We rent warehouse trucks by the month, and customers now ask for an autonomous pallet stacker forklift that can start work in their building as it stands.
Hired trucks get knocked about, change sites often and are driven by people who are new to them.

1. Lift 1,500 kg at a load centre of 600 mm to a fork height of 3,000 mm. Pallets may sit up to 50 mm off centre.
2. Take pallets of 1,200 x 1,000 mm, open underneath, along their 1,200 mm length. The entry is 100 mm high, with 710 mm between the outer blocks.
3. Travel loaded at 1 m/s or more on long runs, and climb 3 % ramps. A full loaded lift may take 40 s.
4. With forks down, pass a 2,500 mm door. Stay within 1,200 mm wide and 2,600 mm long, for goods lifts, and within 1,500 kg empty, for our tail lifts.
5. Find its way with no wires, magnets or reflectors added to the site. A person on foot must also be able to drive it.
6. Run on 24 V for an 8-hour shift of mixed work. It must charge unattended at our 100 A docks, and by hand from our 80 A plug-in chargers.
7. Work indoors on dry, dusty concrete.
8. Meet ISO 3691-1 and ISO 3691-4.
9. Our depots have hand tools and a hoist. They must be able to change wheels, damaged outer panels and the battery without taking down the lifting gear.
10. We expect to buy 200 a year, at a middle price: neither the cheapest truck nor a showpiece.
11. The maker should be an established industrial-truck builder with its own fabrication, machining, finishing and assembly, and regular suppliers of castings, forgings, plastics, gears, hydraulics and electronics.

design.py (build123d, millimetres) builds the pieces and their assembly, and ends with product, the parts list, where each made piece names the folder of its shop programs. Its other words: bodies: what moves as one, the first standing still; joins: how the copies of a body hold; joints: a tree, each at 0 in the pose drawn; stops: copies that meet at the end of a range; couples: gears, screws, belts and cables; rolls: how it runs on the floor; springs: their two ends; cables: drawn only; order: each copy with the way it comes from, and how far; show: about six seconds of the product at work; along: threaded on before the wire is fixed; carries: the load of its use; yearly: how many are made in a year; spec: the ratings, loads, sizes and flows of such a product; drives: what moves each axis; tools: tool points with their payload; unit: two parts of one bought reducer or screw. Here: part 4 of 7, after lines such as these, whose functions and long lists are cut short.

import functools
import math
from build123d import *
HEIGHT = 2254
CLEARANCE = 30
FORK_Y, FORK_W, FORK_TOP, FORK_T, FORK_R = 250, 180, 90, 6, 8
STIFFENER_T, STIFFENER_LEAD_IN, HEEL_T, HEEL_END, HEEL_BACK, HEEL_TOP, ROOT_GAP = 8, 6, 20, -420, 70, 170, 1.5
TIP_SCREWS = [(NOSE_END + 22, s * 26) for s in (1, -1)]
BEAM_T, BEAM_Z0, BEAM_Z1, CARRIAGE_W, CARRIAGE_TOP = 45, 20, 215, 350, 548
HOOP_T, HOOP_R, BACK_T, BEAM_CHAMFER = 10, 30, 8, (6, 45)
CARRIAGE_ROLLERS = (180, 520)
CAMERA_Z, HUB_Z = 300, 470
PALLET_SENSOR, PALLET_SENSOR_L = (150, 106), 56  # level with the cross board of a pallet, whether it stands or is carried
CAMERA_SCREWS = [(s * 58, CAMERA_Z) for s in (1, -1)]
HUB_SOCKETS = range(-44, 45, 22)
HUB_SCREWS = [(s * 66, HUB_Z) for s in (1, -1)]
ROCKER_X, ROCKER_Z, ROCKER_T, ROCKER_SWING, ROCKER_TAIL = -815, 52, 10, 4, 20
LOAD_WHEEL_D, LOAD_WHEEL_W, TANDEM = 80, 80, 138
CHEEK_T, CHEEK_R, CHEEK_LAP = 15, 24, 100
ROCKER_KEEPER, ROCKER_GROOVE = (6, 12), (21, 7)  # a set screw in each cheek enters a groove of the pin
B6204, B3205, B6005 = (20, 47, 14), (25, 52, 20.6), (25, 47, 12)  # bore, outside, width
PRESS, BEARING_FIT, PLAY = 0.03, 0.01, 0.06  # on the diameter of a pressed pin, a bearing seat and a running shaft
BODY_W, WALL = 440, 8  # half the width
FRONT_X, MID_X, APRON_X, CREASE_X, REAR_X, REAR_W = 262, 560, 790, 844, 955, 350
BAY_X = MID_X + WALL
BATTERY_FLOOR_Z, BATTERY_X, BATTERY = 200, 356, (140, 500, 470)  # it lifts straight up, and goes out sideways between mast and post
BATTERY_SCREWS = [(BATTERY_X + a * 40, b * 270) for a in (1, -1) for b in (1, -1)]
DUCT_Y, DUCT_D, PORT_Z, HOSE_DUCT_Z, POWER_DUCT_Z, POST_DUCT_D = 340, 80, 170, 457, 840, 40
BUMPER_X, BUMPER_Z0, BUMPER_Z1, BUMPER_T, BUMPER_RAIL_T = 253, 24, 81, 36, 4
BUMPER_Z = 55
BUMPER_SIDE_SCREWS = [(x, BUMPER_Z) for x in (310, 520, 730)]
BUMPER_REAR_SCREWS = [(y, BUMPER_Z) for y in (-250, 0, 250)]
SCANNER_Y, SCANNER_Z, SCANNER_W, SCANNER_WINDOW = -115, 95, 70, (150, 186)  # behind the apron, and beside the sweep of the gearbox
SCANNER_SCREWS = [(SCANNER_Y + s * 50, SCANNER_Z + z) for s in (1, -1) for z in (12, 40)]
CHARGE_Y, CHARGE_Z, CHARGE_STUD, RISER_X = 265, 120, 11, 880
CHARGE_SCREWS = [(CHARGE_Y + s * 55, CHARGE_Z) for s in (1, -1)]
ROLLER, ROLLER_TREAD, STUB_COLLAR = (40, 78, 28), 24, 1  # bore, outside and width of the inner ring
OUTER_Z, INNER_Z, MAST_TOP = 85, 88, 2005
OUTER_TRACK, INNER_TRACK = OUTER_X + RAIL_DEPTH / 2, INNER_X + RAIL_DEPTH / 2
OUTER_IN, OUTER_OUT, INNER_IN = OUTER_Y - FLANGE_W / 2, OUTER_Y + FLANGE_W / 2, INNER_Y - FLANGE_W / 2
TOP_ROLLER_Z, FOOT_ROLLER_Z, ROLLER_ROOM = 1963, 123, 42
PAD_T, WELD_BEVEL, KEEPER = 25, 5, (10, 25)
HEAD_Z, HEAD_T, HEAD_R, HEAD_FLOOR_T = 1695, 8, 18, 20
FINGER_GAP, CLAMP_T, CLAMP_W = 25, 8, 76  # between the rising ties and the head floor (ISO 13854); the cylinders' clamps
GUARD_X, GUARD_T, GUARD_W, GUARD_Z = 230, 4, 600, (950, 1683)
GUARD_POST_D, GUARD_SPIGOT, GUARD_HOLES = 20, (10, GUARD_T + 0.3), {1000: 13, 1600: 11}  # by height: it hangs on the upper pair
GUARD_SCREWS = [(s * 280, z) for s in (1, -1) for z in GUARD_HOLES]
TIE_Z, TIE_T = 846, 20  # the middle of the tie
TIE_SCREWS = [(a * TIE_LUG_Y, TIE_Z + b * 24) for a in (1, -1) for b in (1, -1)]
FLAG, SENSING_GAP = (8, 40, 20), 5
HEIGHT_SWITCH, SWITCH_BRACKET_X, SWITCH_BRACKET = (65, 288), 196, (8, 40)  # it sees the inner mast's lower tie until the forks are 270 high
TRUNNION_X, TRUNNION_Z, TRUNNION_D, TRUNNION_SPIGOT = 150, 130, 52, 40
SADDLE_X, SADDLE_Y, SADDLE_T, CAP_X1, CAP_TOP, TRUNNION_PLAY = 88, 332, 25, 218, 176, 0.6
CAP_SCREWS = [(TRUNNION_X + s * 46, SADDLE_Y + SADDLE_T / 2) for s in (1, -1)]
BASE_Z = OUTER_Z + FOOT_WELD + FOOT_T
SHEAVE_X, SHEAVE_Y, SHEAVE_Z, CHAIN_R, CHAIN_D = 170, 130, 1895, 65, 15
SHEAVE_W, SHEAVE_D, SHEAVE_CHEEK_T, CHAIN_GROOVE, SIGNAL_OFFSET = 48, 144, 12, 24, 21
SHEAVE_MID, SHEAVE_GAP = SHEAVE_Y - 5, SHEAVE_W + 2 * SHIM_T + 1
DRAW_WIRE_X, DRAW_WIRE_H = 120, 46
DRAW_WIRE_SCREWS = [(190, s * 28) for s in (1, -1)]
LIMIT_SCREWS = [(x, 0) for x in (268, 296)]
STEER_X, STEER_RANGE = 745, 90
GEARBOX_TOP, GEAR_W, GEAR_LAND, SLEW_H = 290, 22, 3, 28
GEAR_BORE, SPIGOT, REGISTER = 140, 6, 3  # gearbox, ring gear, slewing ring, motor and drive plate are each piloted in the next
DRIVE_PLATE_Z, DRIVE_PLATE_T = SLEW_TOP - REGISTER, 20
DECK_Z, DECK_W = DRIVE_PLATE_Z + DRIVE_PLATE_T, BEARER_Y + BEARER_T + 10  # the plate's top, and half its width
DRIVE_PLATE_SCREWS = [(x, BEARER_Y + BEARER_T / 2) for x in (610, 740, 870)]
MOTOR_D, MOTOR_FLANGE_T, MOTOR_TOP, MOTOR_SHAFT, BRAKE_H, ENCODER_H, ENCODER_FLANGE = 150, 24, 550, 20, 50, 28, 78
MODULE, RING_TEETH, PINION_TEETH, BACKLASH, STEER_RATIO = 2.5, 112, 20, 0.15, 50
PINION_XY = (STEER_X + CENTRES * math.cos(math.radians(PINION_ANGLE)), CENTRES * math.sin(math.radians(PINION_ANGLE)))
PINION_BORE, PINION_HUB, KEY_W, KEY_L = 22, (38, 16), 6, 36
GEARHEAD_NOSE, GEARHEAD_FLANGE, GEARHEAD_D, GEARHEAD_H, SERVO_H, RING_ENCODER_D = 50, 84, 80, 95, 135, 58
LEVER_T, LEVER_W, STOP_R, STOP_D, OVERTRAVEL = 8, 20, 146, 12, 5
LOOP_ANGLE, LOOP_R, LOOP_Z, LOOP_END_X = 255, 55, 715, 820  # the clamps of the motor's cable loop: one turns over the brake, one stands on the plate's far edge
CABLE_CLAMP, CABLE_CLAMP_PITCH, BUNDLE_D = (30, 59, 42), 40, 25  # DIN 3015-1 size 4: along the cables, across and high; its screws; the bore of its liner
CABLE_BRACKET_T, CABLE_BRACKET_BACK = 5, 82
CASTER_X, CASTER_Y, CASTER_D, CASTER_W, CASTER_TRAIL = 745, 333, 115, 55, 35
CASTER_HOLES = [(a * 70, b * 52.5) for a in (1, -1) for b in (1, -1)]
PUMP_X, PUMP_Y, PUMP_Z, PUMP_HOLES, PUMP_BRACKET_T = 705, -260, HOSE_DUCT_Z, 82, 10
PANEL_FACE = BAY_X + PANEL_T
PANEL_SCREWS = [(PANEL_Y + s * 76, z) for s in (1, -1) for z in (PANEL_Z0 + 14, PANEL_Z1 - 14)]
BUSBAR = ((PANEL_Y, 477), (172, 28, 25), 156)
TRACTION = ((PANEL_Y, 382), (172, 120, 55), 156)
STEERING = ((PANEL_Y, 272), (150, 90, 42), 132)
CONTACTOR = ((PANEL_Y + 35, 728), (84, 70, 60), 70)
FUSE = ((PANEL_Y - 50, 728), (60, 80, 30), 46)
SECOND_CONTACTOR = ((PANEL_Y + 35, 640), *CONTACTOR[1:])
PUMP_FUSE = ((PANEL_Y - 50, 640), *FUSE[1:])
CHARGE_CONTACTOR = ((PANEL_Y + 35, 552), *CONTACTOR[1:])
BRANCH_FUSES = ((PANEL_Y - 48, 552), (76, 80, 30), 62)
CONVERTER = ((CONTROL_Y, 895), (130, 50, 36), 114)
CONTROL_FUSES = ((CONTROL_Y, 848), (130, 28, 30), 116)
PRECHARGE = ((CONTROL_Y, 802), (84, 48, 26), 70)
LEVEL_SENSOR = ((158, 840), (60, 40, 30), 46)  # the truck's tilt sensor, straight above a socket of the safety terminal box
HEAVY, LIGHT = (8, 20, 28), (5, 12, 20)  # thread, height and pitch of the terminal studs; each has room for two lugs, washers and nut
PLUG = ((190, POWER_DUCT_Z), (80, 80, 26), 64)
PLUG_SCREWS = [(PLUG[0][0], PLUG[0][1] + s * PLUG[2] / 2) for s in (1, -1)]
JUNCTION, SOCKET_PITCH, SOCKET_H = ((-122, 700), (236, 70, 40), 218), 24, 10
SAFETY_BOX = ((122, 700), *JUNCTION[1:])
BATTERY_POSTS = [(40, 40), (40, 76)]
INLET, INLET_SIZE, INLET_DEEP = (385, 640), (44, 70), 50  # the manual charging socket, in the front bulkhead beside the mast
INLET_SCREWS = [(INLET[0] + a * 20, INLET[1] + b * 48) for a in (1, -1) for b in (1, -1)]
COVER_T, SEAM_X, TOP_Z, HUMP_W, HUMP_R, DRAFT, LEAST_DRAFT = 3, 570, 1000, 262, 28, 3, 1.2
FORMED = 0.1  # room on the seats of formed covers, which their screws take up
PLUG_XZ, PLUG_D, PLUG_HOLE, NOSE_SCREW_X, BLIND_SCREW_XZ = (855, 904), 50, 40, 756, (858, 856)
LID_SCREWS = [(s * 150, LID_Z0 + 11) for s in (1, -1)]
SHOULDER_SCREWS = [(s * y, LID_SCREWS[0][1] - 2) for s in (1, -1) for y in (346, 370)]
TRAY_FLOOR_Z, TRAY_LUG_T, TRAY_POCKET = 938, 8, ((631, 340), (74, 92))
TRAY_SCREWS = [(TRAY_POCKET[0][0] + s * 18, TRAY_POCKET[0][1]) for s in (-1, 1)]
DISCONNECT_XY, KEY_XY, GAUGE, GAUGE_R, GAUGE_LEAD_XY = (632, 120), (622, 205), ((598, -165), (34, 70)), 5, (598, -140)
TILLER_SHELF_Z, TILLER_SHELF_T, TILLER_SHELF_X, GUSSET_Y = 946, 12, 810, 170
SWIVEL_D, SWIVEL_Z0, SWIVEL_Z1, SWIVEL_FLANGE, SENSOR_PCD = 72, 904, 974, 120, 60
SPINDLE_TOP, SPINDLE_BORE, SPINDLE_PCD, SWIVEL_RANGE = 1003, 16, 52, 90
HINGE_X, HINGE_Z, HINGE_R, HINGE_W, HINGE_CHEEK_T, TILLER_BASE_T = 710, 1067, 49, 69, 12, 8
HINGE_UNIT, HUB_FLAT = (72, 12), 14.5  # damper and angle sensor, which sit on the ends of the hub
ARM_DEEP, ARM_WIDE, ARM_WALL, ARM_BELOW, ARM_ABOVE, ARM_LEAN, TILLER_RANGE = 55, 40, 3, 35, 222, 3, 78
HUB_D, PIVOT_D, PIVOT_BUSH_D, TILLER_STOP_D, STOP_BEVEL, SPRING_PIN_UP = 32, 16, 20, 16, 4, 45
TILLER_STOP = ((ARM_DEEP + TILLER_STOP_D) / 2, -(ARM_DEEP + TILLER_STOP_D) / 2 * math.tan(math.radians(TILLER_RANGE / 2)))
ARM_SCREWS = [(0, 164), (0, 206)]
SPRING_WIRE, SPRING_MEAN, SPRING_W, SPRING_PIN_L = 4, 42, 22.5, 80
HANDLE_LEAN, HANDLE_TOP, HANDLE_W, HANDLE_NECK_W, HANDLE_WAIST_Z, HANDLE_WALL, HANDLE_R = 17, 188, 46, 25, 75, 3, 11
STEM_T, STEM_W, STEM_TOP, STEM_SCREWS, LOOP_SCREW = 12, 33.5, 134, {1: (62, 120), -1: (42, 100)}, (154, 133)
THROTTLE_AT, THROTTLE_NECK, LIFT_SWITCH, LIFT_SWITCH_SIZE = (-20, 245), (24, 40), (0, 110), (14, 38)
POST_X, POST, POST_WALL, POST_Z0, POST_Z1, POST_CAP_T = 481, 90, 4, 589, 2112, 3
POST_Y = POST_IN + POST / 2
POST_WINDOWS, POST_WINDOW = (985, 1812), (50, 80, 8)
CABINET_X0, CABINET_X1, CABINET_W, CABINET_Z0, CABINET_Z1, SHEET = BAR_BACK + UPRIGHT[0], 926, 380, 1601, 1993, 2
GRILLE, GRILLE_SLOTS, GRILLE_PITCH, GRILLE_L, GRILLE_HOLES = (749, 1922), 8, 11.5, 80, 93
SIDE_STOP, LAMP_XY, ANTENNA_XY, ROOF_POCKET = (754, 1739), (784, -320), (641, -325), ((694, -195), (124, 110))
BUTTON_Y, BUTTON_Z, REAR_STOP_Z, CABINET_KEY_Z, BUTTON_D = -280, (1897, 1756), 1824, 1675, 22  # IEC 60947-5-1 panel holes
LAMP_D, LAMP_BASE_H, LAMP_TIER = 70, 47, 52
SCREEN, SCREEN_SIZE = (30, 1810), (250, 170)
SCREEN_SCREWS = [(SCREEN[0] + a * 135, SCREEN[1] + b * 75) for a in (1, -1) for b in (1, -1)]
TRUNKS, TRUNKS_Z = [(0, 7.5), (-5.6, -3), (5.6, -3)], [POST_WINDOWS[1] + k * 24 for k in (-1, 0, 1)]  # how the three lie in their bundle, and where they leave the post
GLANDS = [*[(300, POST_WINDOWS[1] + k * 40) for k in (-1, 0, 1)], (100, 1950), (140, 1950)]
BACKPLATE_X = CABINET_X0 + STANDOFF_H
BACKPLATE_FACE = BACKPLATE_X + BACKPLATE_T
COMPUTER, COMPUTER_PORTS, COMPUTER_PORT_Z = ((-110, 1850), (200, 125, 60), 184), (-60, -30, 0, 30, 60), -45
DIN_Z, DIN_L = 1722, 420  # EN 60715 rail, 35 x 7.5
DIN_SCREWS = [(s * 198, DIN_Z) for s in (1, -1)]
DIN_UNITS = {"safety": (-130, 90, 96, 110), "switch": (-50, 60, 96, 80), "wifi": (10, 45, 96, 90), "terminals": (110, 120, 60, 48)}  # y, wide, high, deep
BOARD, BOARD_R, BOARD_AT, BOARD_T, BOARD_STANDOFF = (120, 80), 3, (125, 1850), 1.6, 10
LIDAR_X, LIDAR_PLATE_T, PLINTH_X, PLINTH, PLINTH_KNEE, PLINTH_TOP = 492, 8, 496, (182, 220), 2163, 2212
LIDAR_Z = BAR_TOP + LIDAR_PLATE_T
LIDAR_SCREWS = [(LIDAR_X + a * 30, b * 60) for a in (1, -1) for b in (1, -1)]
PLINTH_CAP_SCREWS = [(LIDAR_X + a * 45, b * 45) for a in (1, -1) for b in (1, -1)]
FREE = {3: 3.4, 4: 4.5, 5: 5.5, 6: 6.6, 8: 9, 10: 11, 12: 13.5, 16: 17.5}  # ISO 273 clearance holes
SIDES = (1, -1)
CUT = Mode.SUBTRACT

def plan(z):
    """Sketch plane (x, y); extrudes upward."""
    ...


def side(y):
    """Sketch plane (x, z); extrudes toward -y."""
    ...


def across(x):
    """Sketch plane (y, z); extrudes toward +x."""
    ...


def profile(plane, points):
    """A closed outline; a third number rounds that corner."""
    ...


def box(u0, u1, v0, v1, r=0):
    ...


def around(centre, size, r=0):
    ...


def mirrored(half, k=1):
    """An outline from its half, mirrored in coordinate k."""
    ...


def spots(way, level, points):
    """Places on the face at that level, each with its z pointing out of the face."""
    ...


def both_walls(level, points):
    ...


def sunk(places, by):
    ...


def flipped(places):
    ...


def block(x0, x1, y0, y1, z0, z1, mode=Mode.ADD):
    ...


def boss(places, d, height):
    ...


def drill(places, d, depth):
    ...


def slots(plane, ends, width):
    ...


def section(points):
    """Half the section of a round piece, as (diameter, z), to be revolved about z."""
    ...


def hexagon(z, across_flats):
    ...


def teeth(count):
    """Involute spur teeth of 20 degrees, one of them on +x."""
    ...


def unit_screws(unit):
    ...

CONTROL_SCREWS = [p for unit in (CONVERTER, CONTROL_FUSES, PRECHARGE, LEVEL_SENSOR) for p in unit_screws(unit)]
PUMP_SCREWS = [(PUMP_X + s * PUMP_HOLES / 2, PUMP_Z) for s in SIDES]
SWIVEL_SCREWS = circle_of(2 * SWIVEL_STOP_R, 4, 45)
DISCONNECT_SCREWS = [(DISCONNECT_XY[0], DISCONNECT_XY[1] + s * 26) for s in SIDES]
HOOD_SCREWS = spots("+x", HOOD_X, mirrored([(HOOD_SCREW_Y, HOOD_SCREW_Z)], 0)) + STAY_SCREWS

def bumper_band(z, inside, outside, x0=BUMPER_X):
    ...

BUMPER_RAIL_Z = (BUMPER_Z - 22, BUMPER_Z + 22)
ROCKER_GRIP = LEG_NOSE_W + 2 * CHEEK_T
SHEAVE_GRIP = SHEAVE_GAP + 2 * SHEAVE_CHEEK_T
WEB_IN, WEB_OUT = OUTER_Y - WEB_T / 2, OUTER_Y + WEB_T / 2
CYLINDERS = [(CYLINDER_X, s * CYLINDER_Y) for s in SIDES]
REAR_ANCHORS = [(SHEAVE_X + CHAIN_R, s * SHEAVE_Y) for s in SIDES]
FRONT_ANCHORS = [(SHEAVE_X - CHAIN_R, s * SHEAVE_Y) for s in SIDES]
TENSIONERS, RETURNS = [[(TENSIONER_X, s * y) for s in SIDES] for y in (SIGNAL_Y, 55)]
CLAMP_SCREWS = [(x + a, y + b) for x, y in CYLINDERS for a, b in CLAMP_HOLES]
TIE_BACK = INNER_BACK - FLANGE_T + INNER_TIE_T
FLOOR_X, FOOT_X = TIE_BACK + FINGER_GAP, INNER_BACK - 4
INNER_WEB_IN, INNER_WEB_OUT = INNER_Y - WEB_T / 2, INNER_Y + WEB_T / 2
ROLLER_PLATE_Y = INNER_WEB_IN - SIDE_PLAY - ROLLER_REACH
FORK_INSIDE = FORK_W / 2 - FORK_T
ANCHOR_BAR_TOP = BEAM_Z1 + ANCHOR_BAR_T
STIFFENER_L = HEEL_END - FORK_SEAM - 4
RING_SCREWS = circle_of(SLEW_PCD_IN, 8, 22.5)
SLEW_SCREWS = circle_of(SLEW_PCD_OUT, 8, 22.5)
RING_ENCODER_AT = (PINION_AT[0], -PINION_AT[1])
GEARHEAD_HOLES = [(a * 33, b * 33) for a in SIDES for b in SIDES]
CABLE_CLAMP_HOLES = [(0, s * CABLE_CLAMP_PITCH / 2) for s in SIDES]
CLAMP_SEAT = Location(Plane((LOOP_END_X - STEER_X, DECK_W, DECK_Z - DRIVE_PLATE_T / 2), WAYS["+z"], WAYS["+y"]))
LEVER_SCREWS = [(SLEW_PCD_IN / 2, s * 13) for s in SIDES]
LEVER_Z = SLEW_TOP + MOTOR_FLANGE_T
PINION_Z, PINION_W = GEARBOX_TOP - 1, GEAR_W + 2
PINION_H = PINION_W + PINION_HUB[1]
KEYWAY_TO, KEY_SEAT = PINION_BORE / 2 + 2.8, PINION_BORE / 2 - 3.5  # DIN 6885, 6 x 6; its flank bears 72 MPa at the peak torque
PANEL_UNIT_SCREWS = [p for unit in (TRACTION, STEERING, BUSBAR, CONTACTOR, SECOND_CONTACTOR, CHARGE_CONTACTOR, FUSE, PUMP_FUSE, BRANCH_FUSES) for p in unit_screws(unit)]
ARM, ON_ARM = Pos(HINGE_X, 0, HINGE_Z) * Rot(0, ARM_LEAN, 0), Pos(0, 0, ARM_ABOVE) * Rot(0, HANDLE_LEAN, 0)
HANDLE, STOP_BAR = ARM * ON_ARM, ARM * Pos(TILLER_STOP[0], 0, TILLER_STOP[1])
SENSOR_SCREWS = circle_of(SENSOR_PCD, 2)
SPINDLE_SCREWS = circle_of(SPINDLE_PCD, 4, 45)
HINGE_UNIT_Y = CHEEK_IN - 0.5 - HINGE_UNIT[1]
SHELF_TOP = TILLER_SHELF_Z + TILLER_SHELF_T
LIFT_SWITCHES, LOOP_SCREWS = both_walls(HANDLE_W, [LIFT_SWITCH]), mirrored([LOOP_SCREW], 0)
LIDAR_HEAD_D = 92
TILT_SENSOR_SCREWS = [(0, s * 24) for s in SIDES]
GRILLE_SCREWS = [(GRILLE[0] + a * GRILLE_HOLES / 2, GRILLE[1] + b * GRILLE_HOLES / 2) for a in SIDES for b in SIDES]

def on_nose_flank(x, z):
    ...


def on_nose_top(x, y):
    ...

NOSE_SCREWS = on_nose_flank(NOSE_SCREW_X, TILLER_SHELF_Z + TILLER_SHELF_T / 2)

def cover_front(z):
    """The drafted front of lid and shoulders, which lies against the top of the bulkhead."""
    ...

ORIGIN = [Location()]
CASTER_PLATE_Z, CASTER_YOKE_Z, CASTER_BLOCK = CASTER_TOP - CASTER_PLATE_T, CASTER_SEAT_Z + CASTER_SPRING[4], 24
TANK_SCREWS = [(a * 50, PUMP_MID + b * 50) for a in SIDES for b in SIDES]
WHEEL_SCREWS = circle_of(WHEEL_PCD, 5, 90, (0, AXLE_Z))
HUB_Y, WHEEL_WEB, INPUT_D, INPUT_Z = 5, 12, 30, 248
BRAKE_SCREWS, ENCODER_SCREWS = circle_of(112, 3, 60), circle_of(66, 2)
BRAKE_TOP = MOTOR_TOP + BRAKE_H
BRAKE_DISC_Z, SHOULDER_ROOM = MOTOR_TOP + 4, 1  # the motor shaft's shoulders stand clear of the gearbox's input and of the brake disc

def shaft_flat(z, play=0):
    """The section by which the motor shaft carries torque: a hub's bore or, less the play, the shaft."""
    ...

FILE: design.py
def make_brake():
    with BuildPart() as part:
        revolve(section([(30, MOTOR_TOP), (128, MOTOR_TOP), (128, BRAKE_TOP - 3), (122, BRAKE_TOP), (24, BRAKE_TOP), (24, MOTOR_TOP + 14.2), (97, MOTOR_TOP + 14.2), (97, MOTOR_TOP + 3.8), (30, MOTOR_TOP + 3.8)]), Axis.Z)
        drill(spots("+z", BRAKE_TOP, BRAKE_SCREWS), FREE[6], BRAKE_H)
        drill(spots("+z", BRAKE_TOP, ENCODER_SCREWS), 4, 10)
    return part.part


def make_brake_disc():
    with BuildPart() as part:
        boss([Pos(0, 0, BRAKE_DISC_Z)], 96, 10)
        extrude(shaft_flat(BRAKE_DISC_Z), 10, mode=CUT)
    return part.part


def make_encoder():
    with BuildPart() as part:
        revolve(section([(22, BRAKE_TOP), (ENCODER_FLANGE, BRAKE_TOP), (ENCODER_FLANGE, BRAKE_TOP + 4), (54, BRAKE_TOP + 4), (54, BRAKE_TOP + ENCODER_H), (0, BRAKE_TOP + ENCODER_H), (0, BRAKE_TOP + ENCODER_H - 5),
                         (22, BRAKE_TOP + ENCODER_H - 5), (22, BRAKE_TOP + 16.2), (44.4, BRAKE_TOP + 16.2), (44.4, BRAKE_TOP + 7.8), (22, BRAKE_TOP + 7.8)]), Axis.Z)
        drill(spots("+z", BRAKE_TOP + 4, ENCODER_SCREWS), FREE[4], 4)
    return part.part


def make_encoder_disc():
    with BuildPart() as part:
        boss([Pos(0, 0, BRAKE_TOP + 8)], 44, 8)
        extrude(shaft_flat(BRAKE_TOP + 8), 8, mode=CUT)
    return part.part


# the steering gear motor stands on the pinion's axis
SERVO_Z, SERVO_D, PINION_TOP = DECK_Z + GEARHEAD_H, 62, PINION_Z + PINION_H


def steering_flange():
    extrude(profile(plan(DECK_Z), around((0, 0), (GEARHEAD_FLANGE, GEARHEAD_FLANGE), 8)), 10)
    drill(spots("+z", DECK_Z + 10, GEARHEAD_HOLES), FREE[6], 10)


def make_steering_gearbox():
    with BuildPart() as part:
        boss([Pos(0, 0, PINION_TOP + 4)], GEARHEAD_NOSE - PLAY, DECK_Z - PINION_TOP - 4)
        steering_flange()
        boss([Pos(0, 0, DECK_Z)], GEARHEAD_D, GEARHEAD_H)
        drill([Pos(0, 0, SERVO_Z - 30)], 28.1, SERVO_Z - PINION_TOP)
        drill([Pos(0, 0, SERVO_Z)], 20.1, 30)
        drill([Pos(0, 0, SERVO_Z - 29.9)], 44.2, 40.2)
    return part.part


def make_steering_shaft():
    with BuildPart() as part:
        revolve(section([(0, PINION_Z + 1), (PINION_BORE, PINION_Z + 1), (PINION_BORE, PINION_TOP), (28, PINION_TOP), (28, SERVO_Z - 70), (44, SERVO_Z - 70), (44, SERVO_Z - 30), (0, SERVO_Z - 30)]), Axis.Z)
        block(KEY_SEAT, PINION_BORE, -KEY_W / 2, KEY_W / 2, PINION_Z + 3, PINION_Z + 3 + KEY_L, CUT)
        drill(spots("-z", PINION_Z + 1, [(0, 0)]), 8, 20)
    return part.part


RING_ENCODER_TOP, MEASURING_Z, MEASURING_W = DECK_Z + 64, GEARBOX_TOP + 6, 10


def make_ring_encoder():
    """Reads the wheel's angle at the ring gear itself; its pinion passes through the bore in the drive plate."""
    with BuildPart() as part:
        boss([Pos(0, 0, DRIVE_PLATE_Z + REGISTER)], RING_ENCODER_D - PLAY, RING_ENCODER_TOP - DRIVE_PLATE_Z - REGISTER)
        steering_flange()
        drill([Pos(0, 0, DECK_Z + 20)], 12.1, DECK_Z + 20 - DRIVE_PLATE_Z)
        drill([Pos(0, 0, DECK_Z + 30.1)], 30.2, 10.2)
    return part.part


def make_measuring_pinion():
    with BuildPart() as part:
        extrude(teeth(PINION_TEETH), MEASURING_W, dir=(0, 0, 1))
        boss([Location()], 12, DECK_Z + 20 - MEASURING_Z)
        boss([Pos(0, 0, DECK_Z + 20 - MEASURING_Z)], 30, 10)
    return part.part


def make_steering_stator():
    top = SERVO_Z + SERVO_H
    with BuildPart() as part:
        revolve(section([(14.1, SERVO_Z), (SERVO_D, SERVO_Z), (SERVO_D, top - 35), (SERVO_D - 6, top - 35), (SERVO_D - 6, top), (0, top), (0, top - 44.8), (33, top - 44.8), (33, SERVO_Z + 14.8), (14.1, SERVO_Z + 14.8)]), Axis.Z)
        block(-11, 11, 20, 42, top - 74, top - 38)
    return part.part


def make_steering_rotor():
    with BuildPart() as part:
        revolve(section([(0, SERVO_Z - 29.5), (20, SERVO_Z - 29.5), (20, SERVO_Z - 1), (14, SERVO_Z - 1), (14, SERVO_Z + 15), (32, SERVO_Z + 15), (32, SERVO_Z + SERVO_H - 45), (0, SERVO_Z + SERVO_H - 45)]), Axis.Z)
    return part.part


# ================================================================ bought electrics (origin: the middle of the fixing face, z out of it)
EAR_T = 5
STUDS = {  # their size, how many stand in a row, and the rows
    TRACTION: (HEAVY, 5, 1), BUSBAR: (HEAVY, 5, 1), STEERING: (LIGHT, 5, 1), CONVERTER: (LIGHT, 4, 1), CONTROL_FUSES: (LIGHT, 5, 1), PRECHARGE: (LIGHT, 2, 1), BRANCH_FUSES: (LIGHT, 2, 2),
    **{unit: (HEAVY, 1, 2) for unit in (CONTACTOR, SECOND_CONTACTOR, CHARGE_CONTACTOR, FUSE, PUMP_FUSE)},
}


def housing(unit):
    """A case on a base plate with two fixing ears."""
    _, (wide, high, deep), pitch = unit
    extrude(profile(Plane.XY, around((0, 0), (wide, high), 5)), EAR_T)
    extrude(profile(Plane.XY, around((0, 0), (pitch - 16, high), 5)), deep)
    drill(spots("+z", EAR_T, [(s * pitch / 2, 0) for s in SIDES]), FREE[5], EAR_T)


def terminals(unit):
    """The studs of a case: one above the other for each fuse or contact, else in a row at the top."""
    (_, _, pitch), count, rows = STUDS[unit]
    return [((k - (count - 1) / 2) * pitch, s * (unit[1][1] / 2 - 14)) for k in range(count) for s in SIDES[:rows]]


def signal_socket(unit):
    return 0, 0 if STUDS[unit][2] == 2 else 12 - unit[1][1] / 2


def make_controller(unit):
    """A power unit: studs for the cables' lugs, with a barrier between neighbours, and a keyed socket for the signals."""
    deep, (d, high, pitch), studs = unit[1][2], STUDS[unit][0], terminals(unit)
    with BuildPart() as part:
        housing(unit)
        boss(spots("+z", deep, studs), d, high)
        for u, v in studs:
            if u > studs[0][0]:
                extrude(profile(plan(deep), around((u - pitch / 2, v), (2, pitch - 4))), high)
        if unit not in (FUSE, PUMP_FUSE, BRANCH_FUSES, CONTROL_FUSES, BUSBAR):
            extrude(profile(plan(deep), around(signal_socket(unit), (44, 12))), SOCKET_H)
            extrude(profile(plan(deep + SOCKET_H), around(signal_socket(unit), (40, 8))), -2, mode=CUT)
    return part.part


def make_charging_socket():
    """For a hand-held charger; a sprung flap closes it."""
    with BuildPart() as part:
        extrude(profile(Plane.XY, around((0, 0), (58, 110), 6)), EAR_T)
        extrude(profile(Plane.XY, around((0, 0), INLET_SIZE, 5)), -INLET_DEEP)
        extrude(profile(plan(EAR_T), around((0, -2), [v + 6 for v in INLET_SIZE], 6)), 6)
        boss(spots("+x", -14, [(INLET_SIZE[1] / 2 + 2, EAR_T + 3)]), 8, 28)
        drill(spots("+z", EAR_T, [(y - INLET[0], z - INLET[1]) for y, z in INLET_SCREWS]), FREE[5], EAR_T)
    return part.part


SOCKETS = [(k - 3.5) * SOCKET_PITCH for k in range(8)]


def make_junction_box():
    """Keyed sockets above and below gather the body's signals for a trunk."""
    _, (_, high, deep), _ = JUNCTION
    with BuildPart() as part:
        housing(JUNCTION)
        boss(both_walls(high / 2, [(x, deep / 2) for x in SOCKETS]), 15, SOCKET_H)
    return part.part


def make_tilt_sensor():
    """Its plug faces down, in line with the sockets of the safety terminal box."""
    with BuildPart() as part:
        housing(LEVEL_SENSOR)
        boss(spots("-y", -LEVEL_SENSOR[1][1] / 2, [(0, SAFETY_BOX[1][2] / 2)]), 12, SOCKET_H)
    return part.part


PLUG_TAPS = spots("-z", 0, [(s * PLUG[2] / 2, 0) for s in SIDES])


def make_battery_plug():
    _, (wide, high, deep), _ = PLUG
    with BuildPart() as part:
        extrude(profile(Plane.XY, around((0, 0), (wide, high), 5)), deep)
        drill(PLUG_TAPS, 5, 12)
        for s in SIDES:
            block(s * 3, s * 20, -38, 38, deep - 3, deep, CUT)
    return part.part


def make_computer():
    _, (_, high, deep), _ = COMPUTER
    with BuildPart() as part:
        housing(COMPUTER)
        for x in range(-70, 71, 14):
            block(x - 4, x + 4, COMPUTER_PORT_Z + 16, high / 2, deep - 10, deep, CUT)
        for x in COMPUTER_PORTS:
            extrude(profile(plan(deep), around((x, COMPUTER_PORT_Z), (16, 14))), -2, mode=CUT)
    return part.part


def make_battery():
    """A steel case with feet and lifting eyes; the box on top holds the management board, and its charge port is in the far end."""
    deep, wide, high = BATTERY
    with BuildPart() as part:
        extrude(profile(Plane.XY, around((0, 0), (deep, wide), 6)), high)
        extrude(profile(Plane.XY, around((0, 0), (deep - 30, wide + 70), 6)), 6)
        extrude(profile(plan(high), box(-deep / 2, deep / 2, -wide / 2, -20, 6)), 70)
        for s in SIDES:
            block(-25, 25, s * (wide / 2 - 5), s * wide / 2, high, high + 110)
        drill(spots("+y", wide / 2, [(0, high + 88)]), 26, wide)
        boss(spots("+z", high, BATTERY_POSTS), 24, 16)
        boss(spots("+y", wide / 2, [(0, INLET[1] - BATTERY_FLOOR_Z - WALL)]), 36, 16)
        drill(spots("+z", 6, [(x - BATTERY_X, y) for x, y in BATTERY_SCREWS]), FREE[8], 6)
    return part.part


KNOB_Z = TOP_Z + 9  # the switch trips in 7 mm
DISCONNECT_TAPS = spots("+z", 0, [(0, y - DISCONNECT_XY[1]) for _, y in DISCONNECT_SCREWS])


def make_disconnect():
    with BuildPart() as part:
        extrude(profile(plan(-62), around((0, 0), (52, 70), 6)), 62)
        boss(ORIGIN, 14, KNOB_Z - TILLER_SHELF_Z)
        boss(ORIGIN, 8, KNOB_Z - TILLER_SHELF_Z + 12)
        boss(spots("-z", -62, [(0, s * 18) for s in SIDES]), *HEAVY[:2])
        drill(DISCONNECT_TAPS, 5, 12)
    return part.part


def make_disconnect_knob():
    with BuildPart() as part:
        revolve(section([(8, 0), (56, 0), (62, 4), (62, 22, 5), (0, 22), (0, 14), (8, 14)]), Axis.Z)
    return part.part


def make_charging_block():
    with BuildPart() as part:
        extrude(profile(Plane.XY, around((0, 0), (130, 50), 6)), EAR_T)
        extrude(profile(Plane.XY, around((0, 0), (92, 50), 4)), 10)
        drill(spots("+z", EAR_T, [(y - CHARGE_Y, 0) for y, _ in CHARGE_SCREWS]), FREE[6], EAR_T)
        drill(spots("+z", 10, [(s * CHARGE_STUD, 0) for s in SIDES]), 8.4, 10)
    return part.part


def make_charging_contact():
    with BuildPart() as part:
        block(-6, 30, -20, 20, 10, 14)
        boss([Pos(0, 0, -22)], 8, 32)
    return part.part


SCANNER_TAPS = spots("+x", SCANNER_W / 2, [(y - SCANNER_Y, z) for y, z in SCANNER_SCREWS])


def make_safety_scanner():
    """It stands wholly inside the apron, which guards it, and looks out through the slot."""
    low, top = SCANNER_WINDOW
    with BuildPart() as part:
        extrude(profile(plan(SCANNER_Z), around((0, 0), (SCANNER_W, SCANNER_W), 6)), low + 4 - SCANNER_Z)
        block(SCANNER_W / 2 - 8, SCANNER_W / 2, -60, 60, SCANNER_Z, low - 3)
        revolve(section([(0, low), (52, low), (62, top), (0, top)]), Axis.Z)
        drill(SCANNER_TAPS, 5, 8)
    return part.part


def make_bumper_edge():
    with BuildPart() as part:
        extrude(bumper_band(BUMPER_Z0, 0.5, BUMPER_T), BUMPER_Z1 - BUMPER_Z0)
        extrude(bumper_band(BUMPER_RAIL_Z[0] - 0.5, 0, BUMPER_RAIL_T), BUMPER_RAIL_Z[1] - BUMPER_RAIL_Z[0] + 1, mode=CUT)
        extrude(bumper_band(BUMPER_Z - 8, 1, BUMPER_RAIL_T + 5), 16, mode=CUT)
    return part.part


DRAW_WIRE_BACK = FOOT_X - 4


def make_draw_wire():
    """It hangs in front of the mast foot, by an ear that lies on it."""
    x1 = DRAW_WIRE_SCREWS[0][0] - DRAW_WIRE_X
    with BuildPart() as part:
        extrude(profile(side(36), box(-26, DRAW_WIRE_BACK - DRAW_WIRE_X, -42, DRAW_WIRE_H - 10, 8)), 72)
        block(30, x1 + 12, -38, 38, 0, 6)
        boss(spots("+y", 36, [(10, -3)]), 56, 38)
        boss(ORIGIN, 12, DRAW_WIRE_H)
        drill(spots("+z", 6, [(x1, y) for _, y in DRAW_WIRE_SCREWS]), FREE[6], 6)
    return part.part


def make_wire_clip():
    with BuildPart() as part:
        extrude(hexagon(0, 10), WIRE_CLIP_H)
        boss([Pos(0, 0, -10)], 6, 10)
    return part.part


LIMIT_H, WIRE_CLIP_H = 34, 8


def make_limit_switch():
    """It senses the inner mast's flag 15 mm before the pistons meet their glands."""
    x0, x1 = LIMIT_SCREWS[0][0] - 12, LIMIT_SCREWS[1][0] + 26
    with BuildPart() as part:
        extrude(profile(side(18), box(x0, x1, -LIMIT_H, 0, 3)), 36)
        boss(spots("-x", x0, [(0, -20)]), 18, x0 - TIE_BACK - FLAG[0] - SENSING_GAP)
        boss(spots("-z", -LIMIT_H, [(x1 - 11, 0)]), 15, 55)
        drill(spots("+z", 0, LIMIT_SCREWS), FREE[5], LIMIT_H)
    return part.part


CAMERA = ((0, CAMERA_Z), (130, 34, 32), 2 * CAMERA_SCREWS[0][0])
SENSOR_HUB = ((0, HUB_Z), (148, 32, 20), 2 * HUB_SCREWS[0][0])


def make_pallet_camera():
    with BuildPart() as part:
        housing(CAMERA)
        boss(spots("-z", 0, [(x, 0) for x in (-30, 0, 30)]), 16, 5)
    return part.part

def make_sensor_hub():
    with BuildPart() as part:
        housing(SENSOR_HUB)
        boss(spots("+z", SENSOR_HUB[1][2], [(x, 0) for x in HUB_SOCKETS]), 12, 10)
    return part.part


def make_m18_sensor():
    with BuildPart() as part:
        revolve(section([(0, 0), (18, 0), (18, -PALLET_SENSOR_L), (11, -PALLET_SENSOR_L), (11, -PALLET_SENSOR_L - 8), (0, -PALLET_SENSOR_L - 8)]), Axis.Z)
    return part.part


ANGLE_SENSOR_H = 18


def make_angle_sensor():
    with BuildPart() as part:
        revolve(section([(40, 0), (SWIVEL_D, 0), (SWIVEL_D, -ANGLE_SENSOR_H), (36.4, -ANGLE_SENSOR_H), (36.4, -3), (40, -3)]), Axis.Z)
        drill(spots("+z", 0, SENSOR_SCREWS), FREE[4], ANGLE_SENSOR_H)
    return part.part


STOP_WAY = math.degrees(math.atan2(TILLER_STOP[1], TILLER_STOP[0]))
SPRING_LEGS = [(90, -4 - SPRING_WIRE / 2), (STOP_WAY, (TILLER_STOP_D + SPRING_WIRE) / 2)]  # the way each points, and how far aside of the hinge it lies
SPRING_LEG_L = 48


def spring_leg(angle, aside):
    return Rot(0, -angle, 0) * Pos(0, 0, aside)


def make_tiller_spring():
    with BuildPart() as part:
        boss(spots("+y", -SPRING_W / 2, [(0, 0)]), SPRING_MEAN + SPRING_WIRE, SPRING_W)
        boss([spring_leg(*leg) * Rot(0, 90, 0) for leg in SPRING_LEGS], SPRING_WIRE, SPRING_LEG_L)
        drill(spots("+y", SPRING_W / 2, [(0, 0)]), SPRING_MEAN - SPRING_WIRE, SPRING_W)
    return part.part


def make_hinge_case():
    """The case of the damper or of the hinge's angle sensor; its forked tab straddles the stop bar."""
    d, wide = HINGE_UNIT
    reach, slot = math.hypot(*TILLER_STOP), TILLER_STOP_D + 0.2
    with BuildPart() as part:
        extrude(profile(side(wide), mirrored([(0, slot / 2 + 5), (reach + 8, slot / 2 + 5, 3), (reach + 8, slot / 2, 1), (d / 2, slot / 2)])), wide)
        boss(spots("+y", 0, [(0, 0)]), d, wide)
        drill(spots("+y", wide, [(0, 0)]), 40.2, wide)
        drill(spots("+y", wide - 2.9, [(0, 0)]), 50.2, wide - 5.8)
    return part.part


def make_hinge_rotor():
    wide = HINGE_UNIT[1]
    with BuildPart() as part:
        revolve(section([(HUB_D - 0.1, 0), (40, 0), (40, 3), (50, 3), (50, wide - 3), (40, wide - 3), (40, wide), (HUB_D - 0.1, wide)]), Axis.Z)
        block(HUB_FLAT + 0.05, HUB_D / 2, -8, 8, 0, wide)
    return part.part


THROTTLE_FOOT = HANDLE_TOP - HANDLE_WALL - 6


def make_throttle():
    """The head's switch unit: butterflies for travel, horn, and the belly button on top; the shells close on its neck."""
    (x, z), w, seat = THROTTLE_AT, HANDLE_W - 2, HANDLE_TOP + 0.2
    with BuildPart() as part:
        extrude(profile(side(w), [(x - 50, seat), (x + 49, seat), (x + 41, z - 8, 15), (x + 49, z + 30, 14), (x + 19, z + 48, 14), (x - 60, z + 23, 12)]), 2 * w)
        fillet([e for e in part.edges().filter_by(Plane.XZ) if e.center().Z > seat + 1], 8)
        extrude(profile(plan(seat), around((0, 0), [v - 0.4 for v in THROTTLE_NECK])), THROTTLE_FOOT - seat)
        extrude(profile(plan(THROTTLE_FOOT), around((0, 0), [v + 6 for v in THROTTLE_NECK])), 4.6)
        boss(spots("+y", -w - 34, [THROTTLE_AT]), 40, 2 * w + 68)
        for y in (w + 32, -w - 6):
            extrude(slots(side(y), [((x - 32, z + 3), (x + 32, z - 3))], 18), 26)
    return part.part


def snap_in(size, r, wall, rim):
    """For a body that passes a panel cut-out: a rim above it, and a barb under each of its two sides along y."""
    extrude(profile(Plane.XY, around((0, 0), [v + 2 * rim for v in size], r + rim)), 1.5)
    for s in SIDES:
        x = s * (size[0] / 2 - 0.2)
        extrude(profile(side(size[1] / 4), [(x - s, -wall), (x + s * 0.8, -wall), (x, -wall - 4), (x - s, -wall - 4)]), size[1] / 2)


def make_lift_switch():
    with BuildPart() as part:
        extrude(profile(Plane.XY, around((0, 0), [v - 0.4 for v in LIFT_SWITCH_SIZE], 2)), -18)
        snap_in(LIFT_SWITCH_SIZE, 2, HANDLE_WALL + 0.3, 2)
        for s in SIDES:
            extrude(profile(Plane.XY, around((0, s * 9.5), (12, 16), 3)), 6)
    return part.part


GAUGE_DEEP = 20


def make_battery_gauge():
    size = GAUGE[1]
    with BuildPart() as part:
        extrude(profile(Plane.XY, around((0, 0), [v - 0.8 for v in size], GAUGE_R)), -GAUGE_DEEP)
        snap_in(size, GAUGE_R, COVER_T + 0.1, 3)
        extrude(profile(plan(1), around((0, 0), [v - 10 for v in size], 2)), 1, mode=CUT)
    return part.part


def make_roof_pocket():
    size = ROOF_POCKET[1]
    with BuildPart() as part:
        extrude(profile(Plane.XY, around((0, 0), [v - 0.4 for v in size], 6)), -30)
        snap_in(size, 6, SHEET, 4)
        extrude(profile(plan(-28), around((0, 0), [v - 4 for v in size], 4)), 30, mode=CUT)
    return part.part


def make_blanking_plug():
    d = PLUG_HOLE - 0.2
    with BuildPart() as part:
        revolve(section([(0, 3), (24, 3), (26, 5), (PLUG_D - 4, 5), (PLUG_D, 2), (PLUG_D, 0), (d, 0), (d, -COVER_T - 0.9), (d + 1.6, -COVER_T - 0.9), (d - 1, -9), (d - 4, -9), (d - 4, 0), (0, 0)]), Axis.Z)
    return part.part


def panel_part(head, behind=38):
    """The section of a panel part: its head above z = 0, an M22 thread and the contact block under it."""
    return section([(0, -behind), (BUTTON_D - 2, -behind), (BUTTON_D - 2, -14), (BUTTON_D, -14), (BUTTON_D, 0), *head, (0, head[-1][1])])


def make_stop_button():
    with BuildPart() as part:
        revolve(panel_part([(30, 0), (30, 10), (24, 12), (24, 18), (44, 22), (44, 28), (36, 31)]), Axis.Z)
    return part.part


def make_push_button():
    with BuildPart() as part:
        revolve(panel_part([(30, 0), (30, 8), (24, 10), (24, 18), (36, 23), (36, 29), (30, 31)]), Axis.Z)
    return part.part


def make_key_switch(barrel):
    """With its key."""
    with BuildPart() as part:
        revolve(panel_part([(29, 0), (29, barrel - 2), (24, barrel)], 34), Axis.Z)
        block(-1.2, 1.2, -4, 4, barrel, barrel + 14)
        boss(spots("+x", -2, [(0, barrel + 20)]), 24, 4)
        drill(spots("+x", 2, [(0, barrel + 23)]), 8, 4)
    return part.part


def make_antenna():
    with BuildPart() as part:
        revolve(panel_part([(26, 0), (26, 8), (32, 10), (32, 18), (28, 20)], 20), Axis.Z)
    return part.part


def make_cable_gland(d, bore):
    with BuildPart() as part:
        revolve(section([(0, -12), (d, -12), (d, 0), (d + 3, 0), (d + 3, 18), (d - 2, 24), (0, 24)]), Axis.Z)
        extrude(hexagon(0, d + 7), 6)
        drill([Pos(0, 0, 24)], bore, 36)
    return part.part


def make_cable_clamp():
    """One half, with its rubber liner as it is squeezed onto the cables"""
    wide, high = CABLE_CLAMP[0], CABLE_CLAMP[2] / 2
    with BuildPart() as part:
        extrude(profile(Plane.XY, around((0, 0), CABLE_CLAMP[:2], 4)), high)
        drill(spots("+x", wide / 2, [(0, 0)]), BUNDLE_D, wide)
        drill(spots("+z", high, CABLE_CLAMP_HOLES), FREE[6], high)
    return part.part


def make_grommet(d, grip):
    """It lines a hole of that diameter and length, and its lip springs out behind."""
    bore = d - (14 if d == POST_DUCT_D else 8)
    with BuildPart() as part:
        revolve(section([(bore, 3), (d + 8, 3), (d + 8, 0), (d, 0), (d, -grip), (d + 3, -grip), (d - 2, -grip - 4), (bore, -grip - 4)]), Axis.Z)
    return part.part


def make_window_grommet():
    """It is split, and closes the post's window round the three trunks."""
    size, r = POST_WINDOW[:2], POST_WINDOW[2]
    with BuildPart() as part:
        for z, high, lip in ((0, 2, 3), (-POST_WALL, POST_WALL, 0), (-POST_WALL - 3, 3, 1.5)):
            extrude(profile(plan(z), around((0, 0), [v + 2 * lip for v in size], r + lip)), high)
        drill(spots("+z", 2, [(x, z - POST_WINDOWS[1]) for (x, _), z in zip(TRUNKS, TRUNKS_Z)]), 14, POST_WALL + 5)
    return part.part


def make_lamp_base():
    with BuildPart() as part:
        revolve(panel_part([(LAMP_D - 4, 0), (LAMP_D - 4, LAMP_BASE_H)], 20), Axis.Z)
    return part.part


def make_lamp_tier():
    with BuildPart() as part:
        revolve(section([(0, 0), (LAMP_D - 2, 0), (LAMP_D, 1), (LAMP_D, LAMP_TIER - 1), (LAMP_D - 2, LAMP_TIER), (0, LAMP_TIER)]), Axis.Z)
    return part.part


GRILLE_TAPS = spots("-z", 0, [(x - GRILLE[0], z - GRILLE[1]) for x, z in GRILLE_SCREWS])


def make_sounder():
    with BuildPart() as part:
        extrude(profile(Plane.XY, around((0, 0), (105, 105), 6)), 8)
        revolve(section([(0, 8), (98, 8), (98, 12), (50, 36), (50, 50), (0, 50)]), Axis.Z)
        revolve(section([(0, 0), (90, 0), (30, 26), (0, 26)]), Axis.Z, mode=CUT)
        drill(GRILLE_TAPS, 4, 8)
    return part.part


def make_cabinet_fan():
    with BuildPart() as part:
        extrude(profile(Plane.XY, around((0, 0), (105, 105), 6)), 25)
        drill([Pos(0, 0, 25)], 98, 25)
        boss([Pos(0, 0, 3)], 38, 22)
        with PolarLocations(0, 2):
            Box(100, 4, 25, align=(Align.CENTER, Align.CENTER, Align.MIN), rotation=(0, 0, 45))
            Box(100, 4, 25, align=(Align.CENTER, Align.CENTER, Align.MIN), rotation=(0, 0, -45))
        drill(GRILLE_TAPS, 4, 12)
    return part.part


SCREEN_TAPS = spots("-z", 0, [(y - SCREEN[0], z - SCREEN[1]) for y, z in SCREEN_SCREWS])


def make_touchscreen():
    with BuildPart() as part:
        extrude(profile(Plane.XY, around((0, 0), (SCREEN_SIZE[0] + 36, SCREEN_SIZE[1] + 24), 8)), 9)
        extrude(profile(Plane.XY, around((0, 0), SCREEN_SIZE, 3)), -34)
        extrude(profile(plan(8), around((0, 0), [v - 24 for v in SCREEN_SIZE], 2)), 1, mode=CUT)
        drill(SCREEN_TAPS, 4, 7.5)
    return part.part


def make_din_rail():
    with BuildPart() as part:
        extrude(profile(across(-DIN_L / 2), mirrored([(13.5, 0), (13.5, 6.5), (17.5, 6.5), (17.5, 7.5), (12.5, 7.5), (12.5, 1)], 0)), DIN_L)
        drill(spots("+z", 1, [(y, 0) for y, _ in DIN_SCREWS]), FREE[4], 1)
    return part.part


def rail_sockets(kind):
    count = DIN_UNITS[kind][1] // 15
    return [(k - (count - 1) / 2) * 15 for k in range(count)]


def make_rail_unit(kind):
    """A module that clips on the rail, with a row of sockets or terminals at top and bottom."""
    _, wide, high, deep = DIN_UNITS[kind]
    with BuildPart() as part:
        extrude(profile(across(-wide / 2), mirrored([(high / 2, 3), (high / 2, deep - 14), (high / 2 - 14, deep - 14), (high / 2 - 14, deep)], 0)), wide)
        extrude(profile(across(-wide / 2), mirrored([(15.5, 0), (15.5, 6.5), (17.5, 6.5), (17.5, 7.5)], 0)), wide, mode=CUT)
        drill(spots("+z", deep - 14, [(x, s * (high / 2 - 7)) for x in rail_sockets(kind) for s in SIDES]), 8, 2)
    return part.part


LIDAR_TAPS = spots("+z", PLINTH_TOP - LIDAR_Z - COVER_T, [(x - LIDAR_X, y) for x, y in PLINTH_CAP_SCREWS])


def make_navigation_lidar():
    neck = PLINTH_TOP - LIDAR_Z
    with BuildPart() as part:
        extrude(profile(Plane.XY, around((0, 0), (106, 106), 8)), neck - COVER_T)
        drill(LIDAR_TAPS, 4, 10)
        extrude(profile(Plane.XY, around((0, 0), (76, 131), 6)), EAR_T)
        revolve(section([(0, neck - 12), (LIDAR_HEAD_D + 2, neck - 12), (LIDAR_HEAD_D + 2, neck), (74, neck), (LIDAR_HEAD_D - 2, HEIGHT - LIDAR_Z - 6), (LIDAR_HEAD_D, HEIGHT - LIDAR_Z - 6),
                         (LIDAR_HEAD_D, HEIGHT - LIDAR_Z), (0, HEIGHT - LIDAR_Z)]), Axis.Z)
        drill(spots("+z", EAR_T, [(x - LIDAR_X, y) for x, y in LIDAR_SCREWS]), FREE[5], EAR_T)
    return part.part


def make_obstacle_lidar():
    with BuildPart() as part:
        revolve(section([(0, -58), (64, -58), (70, -54), (70, -24), (67, -24), (67, -21), (70, -21), (70, 0), (18, 0), (18, 24), (0, 24)]), Axis.Z)
        drill(spots("+z", 0, TILT_SENSOR_SCREWS), 4, 9)
    return part.part


# ================================================================ places (of a pair, the first copy is on the far side, +y)
def copies(piece, places):
    return [place * piece for place in places]


def slid(y0, y1):
    """A piece that lies between y0 and y1, and the same piece slid over to the near side."""
    return [Location(), Pos(0, -y0 - y1, 0)]


def turned_over(z):
    """A piece that is even about z, and the same piece turned over to the near side."""
    return [Location(), Pos(0, 0, 2 * z) * Rot(180, 0, 0)]


def within(outer, inner):
    return [a * b for a in outer for b in inner]


def either_side(inside, t):
    """Two plates of thickness t, with their inner faces that far from the middle."""
    return [Pos(0, inside, 0), Pos(0, -inside - t, 0)]


ALONG_Y = Rot(-90, 0, 0)
FORKS = [Pos(0, s * FORK_Y, 0) for s in SIDES]
STIFFENERS = [Location(Plane((HEEL_END - STIFFENER_L / 2, s * FORK_INSIDE, CLEARANCE), (s, 0, 0), (0, -s, 0))) for s in SIDES]
ROCKERS = within(FORKS, [Pos(ROCKER_X, 0, ROCKER_Z)])
ROCKER_KEEPERS = within(ROCKERS, spots("-x", -ROCKER_GROOVE[0] / 2 - ROCKER_KEEPER[1], [(s * (ROCKER_GRIP - CHEEK_T) / 2, 0) for s in SIDES]))
LOAD_WHEELS = within(FORKS, [Pos(ROCKER_X + s * TANDEM / 2, 0, LOAD_WHEEL_D / 2) for s in SIDES])
WHEEL_BEARINGS = within(LOAD_WHEELS, both_walls(LOAD_WHEEL_W / 2 - B6204[2], [(0, 0)]))
CASTERS = [Pos(CASTER_X, s * CASTER_Y, 0) for s in SIDES]
SHEAVES = [Pos(SHEAVE_X, s * SHEAVE_MID, SHEAVE_Z) for s in SIDES]
SHEAVE_BEARINGS = within(SHEAVES, both_walls(SHEAVE_W / 2 - B3205[2], [(0, 0)]))
RAMS = [Pos(x, y, 0) for x, y in CYLINDERS]
TRUNNIONS = both_walls(WEB_OUT + PAD_T, [(TRUNNION_X, TRUNNION_Z)])
TOP_ROLLERS = flipped(both_walls(WEB_IN, [(INNER_TRACK, TOP_ROLLER_Z)]))
ROLLER_PINS = both_walls(OUTER_OUT, [(INNER_TRACK, TOP_ROLLER_Z)])
FOOT_STUBS = both_walls(INNER_WEB_OUT, [(OUTER_TRACK, FOOT_ROLLER_Z)])
CARRIAGE_STUBS = both_walls(ROLLER_PLATE_Y, [(INNER_TRACK, z) for z in CARRIAGE_ROLLERS])
STUBS = FOOT_STUBS + CARRIAGE_STUBS
ROLLERS = TOP_ROLLERS + sunk(STUBS, -STUB_COLLAR)
SHEAVE_ENDS = within(SHEAVES, both_walls(SHEAVE_GRIP / 2, [(0, 0)]))
SLEEVES = [Pos(x, y, 0) for x, y in TENSIONERS]
GUARD_WASHERS = spots("+x", GUARD_X + GUARD_SPIGOT[1], GUARD_SCREWS)
ANCHOR_PLATES = spots("+z", HEAD_Z + HEAD_FLOOR_T, REAR_ANCHORS) + spots("+z", ANCHOR_BAR_TOP, FRONT_ANCHORS)
ANCHOR_NUTS = spots("-z", HEAD_Z, REAR_ANCHORS) + spots("-z", BEAM_Z1, FRONT_ANCHORS)
ANCHOR_RISE, M16_NUT, M18_NUT = 32, (16, 24, 14.8), (18, 24, 4)
HEIGHT_SWITCH_FACE = spots("-x", TIE_BACK + SENSING_GAP, [HEIGHT_SWITCH])[0]
SWITCH_NUTS = spots("-x", SWITCH_BRACKET_X, [HEIGHT_SWITCH]) + spots("+x", SWITCH_BRACKET_X + SWITCH_BRACKET[0], [HEIGHT_SWITCH])
DRIVE, PINION, PUMP = Pos(STEER_X, 0, 0), Pos(*PINION_XY, 0), Pos(PUMP_X, PUMP_Y, PUMP_Z)
POSTS = [Pos(POST_X, POST_Y, 0), Pos(POST_X, -POST_Y, 0) * Rot(0, 0, 180)]
HINGE = Pos(HINGE_X, 0, HINGE_Z)
RING_ENCODER = DRIVE * Pos(*RING_ENCODER_AT, 0)
CABLE_BRACKET = DRIVE * Rot(0, 0, LOOP_ANGLE)
CABLE_CLAMPS = [CABLE_BRACKET * Pos(LOOP_R, 0, LOOP_Z), DRIVE * CLAMP_SEAT * Pos(0, 0, CABLE_CLAMP[2] / 2)]  # the turning and the fixed one
HINGE_UNITS = either_side(HINGE_UNIT_Y, HINGE_UNIT[1])
HINGE_CASES, HINGE_ROTORS = [[ARM * p * turn for p in HINGE_UNITS] for turn in (Rot(0, -STOP_WAY, 0), ALONG_Y)]
SWIVEL_BEARINGS = [DRIVE * Pos(0, 0, z) for z in (SWIVEL_Z1 - B6005[2], SWIVEL_Z0)]
STOP_BUTTONS = both_walls(CABINET_W, [SIDE_STOP]) + spots("+x", CABINET_X1, [(BUTTON_Y, REAR_STOP_Z)])
PUSH_BUTTONS = spots("+x", CABINET_X1, [(BUTTON_Y, z) for z in BUTTON_Z])
KEY_SWITCHES = spots("+x", CABINET_X1, [(BUTTON_Y, CABINET_KEY_Z)]) + [on_nose_top(*KEY_XY)]
LAMP = Pos(*LAMP_XY, CABINET_Z1)
ANTENNA = spots("-z", CABINET_Z0, [ANTENNA_XY])
CABLE_GLANDS = spots("-x", CABINET_X0, GLANDS)
PANEL_NUTS = flipped(sunk([*STOP_BUTTONS, *PUSH_BUTTONS, KEY_SWITCHES[0], LAMP, *ANTENNA, *CABLE_GLANDS], SHEET) + sunk(KEY_SWITCHES[1:], COVER_T))
WASHER_D, WASHER_T = 18, 1.6
COVER_WASHERS = HOOD_SCREWS + [spots("-x", cover_front(z - WASHER_D / 2) - FORMED, [(y, z)])[0] for y, z in SHOULDER_SCREWS + LID_SCREWS]
CHARGER = spots("+x", REAR_X, [(CHARGE_Y, CHARGE_Z)])[0]
BOARD_PLACE = spots("+x", BACKPLATE_X + BOARD_STANDOFF, [BOARD_AT])[0]


def on_face(x, unit):
    return spots("+x", x, [unit[0]])[0]


def on_rail(kind):
    return spots("+x", BACKPLATE_FACE, [(DIN_UNITS[kind][0], DIN_Z)])[0]


CAP, BUTTON, SUNK, TAPPING = "ISO4762", "ISO7380", "ISO10642", "TAPPING"
SCREWS = {  # standard, thread, length, places
    "Caster screw": (CAP, 10, 30, within(CASTERS, spots("-z", CASTER_PLATE_Z, CASTER_HOLES))),
    "Saddle screw": (CAP, 10, 65, spots("+z", CAP_TOP, mirrored(CAP_SCREWS))),
    "Tie screw": (CAP, 10, 40, spots("-x", FRONT_X - TIE_T, TIE_SCREWS)),
    "Clamp screw": (CAP, 8, 25, spots("-z", HEAD_Z - CLAMP_T, CLAMP_SCREWS)),
    "Guard screw": (BUTTON, 6, 12, sunk(GUARD_WASHERS, -WASHER_T)),
    "Rod screw": (SUNK, 12, 45, spots("+z", MAST_TOP, CYLINDERS)),
    "Draw wire screw": (CAP, 6, 16, spots("+z", BASE_Z + 6, DRAW_WIRE_SCREWS)),
    "Limit switch screw": (CAP, 5, 45, spots("-z", HEAD_Z - LIMIT_H, LIMIT_SCREWS)),
    "Carriage screw": (CAP, 5, 12, spots("+x", BACK_T + EAR_T, CAMERA_SCREWS + HUB_SCREWS)),
    "Tip screw": (SUNK, 6, 16, within(FORKS, spots("+z", FORK_TOP, TIP_SCREWS))),
    "Drive plate screw": (CAP, 10, 35, spots("+z", DECK_Z, mirrored(DRIVE_PLATE_SCREWS))),
    "Slew screw": (SUNK, 8, 35, within([DRIVE], spots("+z", DECK_Z, SLEW_SCREWS))),
    "Motor screw": (CAP, 8, 90, within([DRIVE], spots("+z", LEVER_Z, RING_SCREWS))),
    "Lever screw": (CAP, 8, 20, within([DRIVE], spots("+z", LEVER_Z + LEVER_T, LEVER_SCREWS))),
    "Wheel screw": (CAP, 10, 30, within([DRIVE], spots("-y", HUB_Y - WHEEL_WEB, WHEEL_SCREWS))),
    "Brake screw": (CAP, 6, 65, within([DRIVE], spots("+z", BRAKE_TOP, BRAKE_SCREWS[:1]) + spots("+z", BRAKE_TOP + CABLE_BRACKET_T, BRAKE_SCREWS[1:]))),
    "Cable clamp screw": (CAP, 6, 50, within(CABLE_CLAMPS, spots("+z", CABLE_CLAMP[2] / 2, CABLE_CLAMP_HOLES))),
    "Encoder screw": (CAP, 4, 12, within([DRIVE], spots("+z", BRAKE_TOP + 4, ENCODER_SCREWS))),
    "Gearhead screw": (CAP, 6, 20, within([PINION, RING_ENCODER], spots("+z", DECK_Z + 10, GEARHEAD_HOLES))),
    "Pinion screw": (CAP, 8, 20, spots("-z", PINION_Z - 3, [PINION_XY])),
    "Pump screw": (CAP, 10, 25, spots("+y", PUMP_Y + PUMP_BRACKET_T, PUMP_SCREWS)),
    "Tank screw": (CAP, 6, 60, within([PUMP], spots("+z", 29, TANK_SCREWS))),
    "Panel screw": (CAP, 6, 16, spots("+x", PANEL_FACE, PANEL_SCREWS)),
    "Controller screw": (CAP, 5, 12, spots("+x", PANEL_FACE + EAR_T, PANEL_UNIT_SCREWS)),
    "Plug screw": (CAP, 5, 16, spots("+x", BAY_X, PLUG_SCREWS)),
    "Junction screw": (CAP, 5, 12, spots("+x", BAY_X + EAR_T, unit_screws(JUNCTION) + unit_screws(SAFETY_BOX))),
    "Control screw": (CAP, 5, 12, spots("+x", BAY_X + EAR_T, CONTROL_SCREWS)),
    "Inlet screw": (BUTTON, 5, 12, spots("-x", FRONT_X - EAR_T, INLET_SCREWS)),
    "Battery screw": (CAP, 8, 16, spots("+z", BATTERY_FLOOR_Z + WALL + 6, BATTERY_SCREWS)),
    "Scanner screw": (BUTTON, 5, 16, spots("+x", REAR_X, SCANNER_SCREWS)),
    "Charging screw": (BUTTON, 6, 12, spots("+x", REAR_X + EAR_T, CHARGE_SCREWS)),
    "Bumper screw": (BUTTON, 6, 12, both_walls(BODY_W + BUMPER_RAIL_T, BUMPER_SIDE_SCREWS) + spots("+x", REAR_X + BUMPER_RAIL_T, BUMPER_REAR_SCREWS)),
    "Cover screw": (BUTTON, 6, 12, sunk(COVER_WASHERS, -WASHER_T)),
    "Top cover screw": (BUTTON, 5, 12, NOSE_SCREWS),
    "Blanking screw": (BUTTON, 5, 12, on_nose_flank(*BLIND_SCREW_XZ)),

    "Tray screw": (BUTTON, 5, 12, spots("+z", TRAY_FLOOR_Z + COVER_T, mirrored(TRAY_SCREWS))),
    "Disconnect screw": (CAP, 5, 20, spots("+z", SHELF_TOP, DISCONNECT_SCREWS)),
    "Swivel screw": (SUNK, 8, 25, within([DRIVE], spots("+z", SWIVEL_Z1, SWIVEL_SCREWS))),
    "Angle sensor screw": (CAP, 4, 25, within([DRIVE], spots("-z", SWIVEL_Z0 - ANGLE_SENSOR_H, SENSOR_SCREWS))),
    "Tiller base screw": (CAP, 8, 20, within([DRIVE], spots("+z", SPINDLE_TOP + TILLER_BASE_T, SPINDLE_SCREWS))),
    "Pivot screw": (BUTTON, 8, 16, both_walls(HINGE_W + 3, [(HINGE_X, HINGE_Z)])),
    "Arm screw": (BUTTON, 6, 12, within([ARM], both_walls(ARM_WIDE / 2, ARM_SCREWS))),
    "Shell screw": (BUTTON, 5, 12, [HANDLE * p for s, way in ((1, "+x"), (-1, "-x")) for p in spots(way, s * (STEM_T / 2 + HANDLE_WALL), [(0, z) for z in STEM_SCREWS[s]])]),
    "Grip screw": (TAPPING, 2.9, 13, within([HANDLE], spots("-x", -HANDLE_WALL, LOOP_SCREWS))),
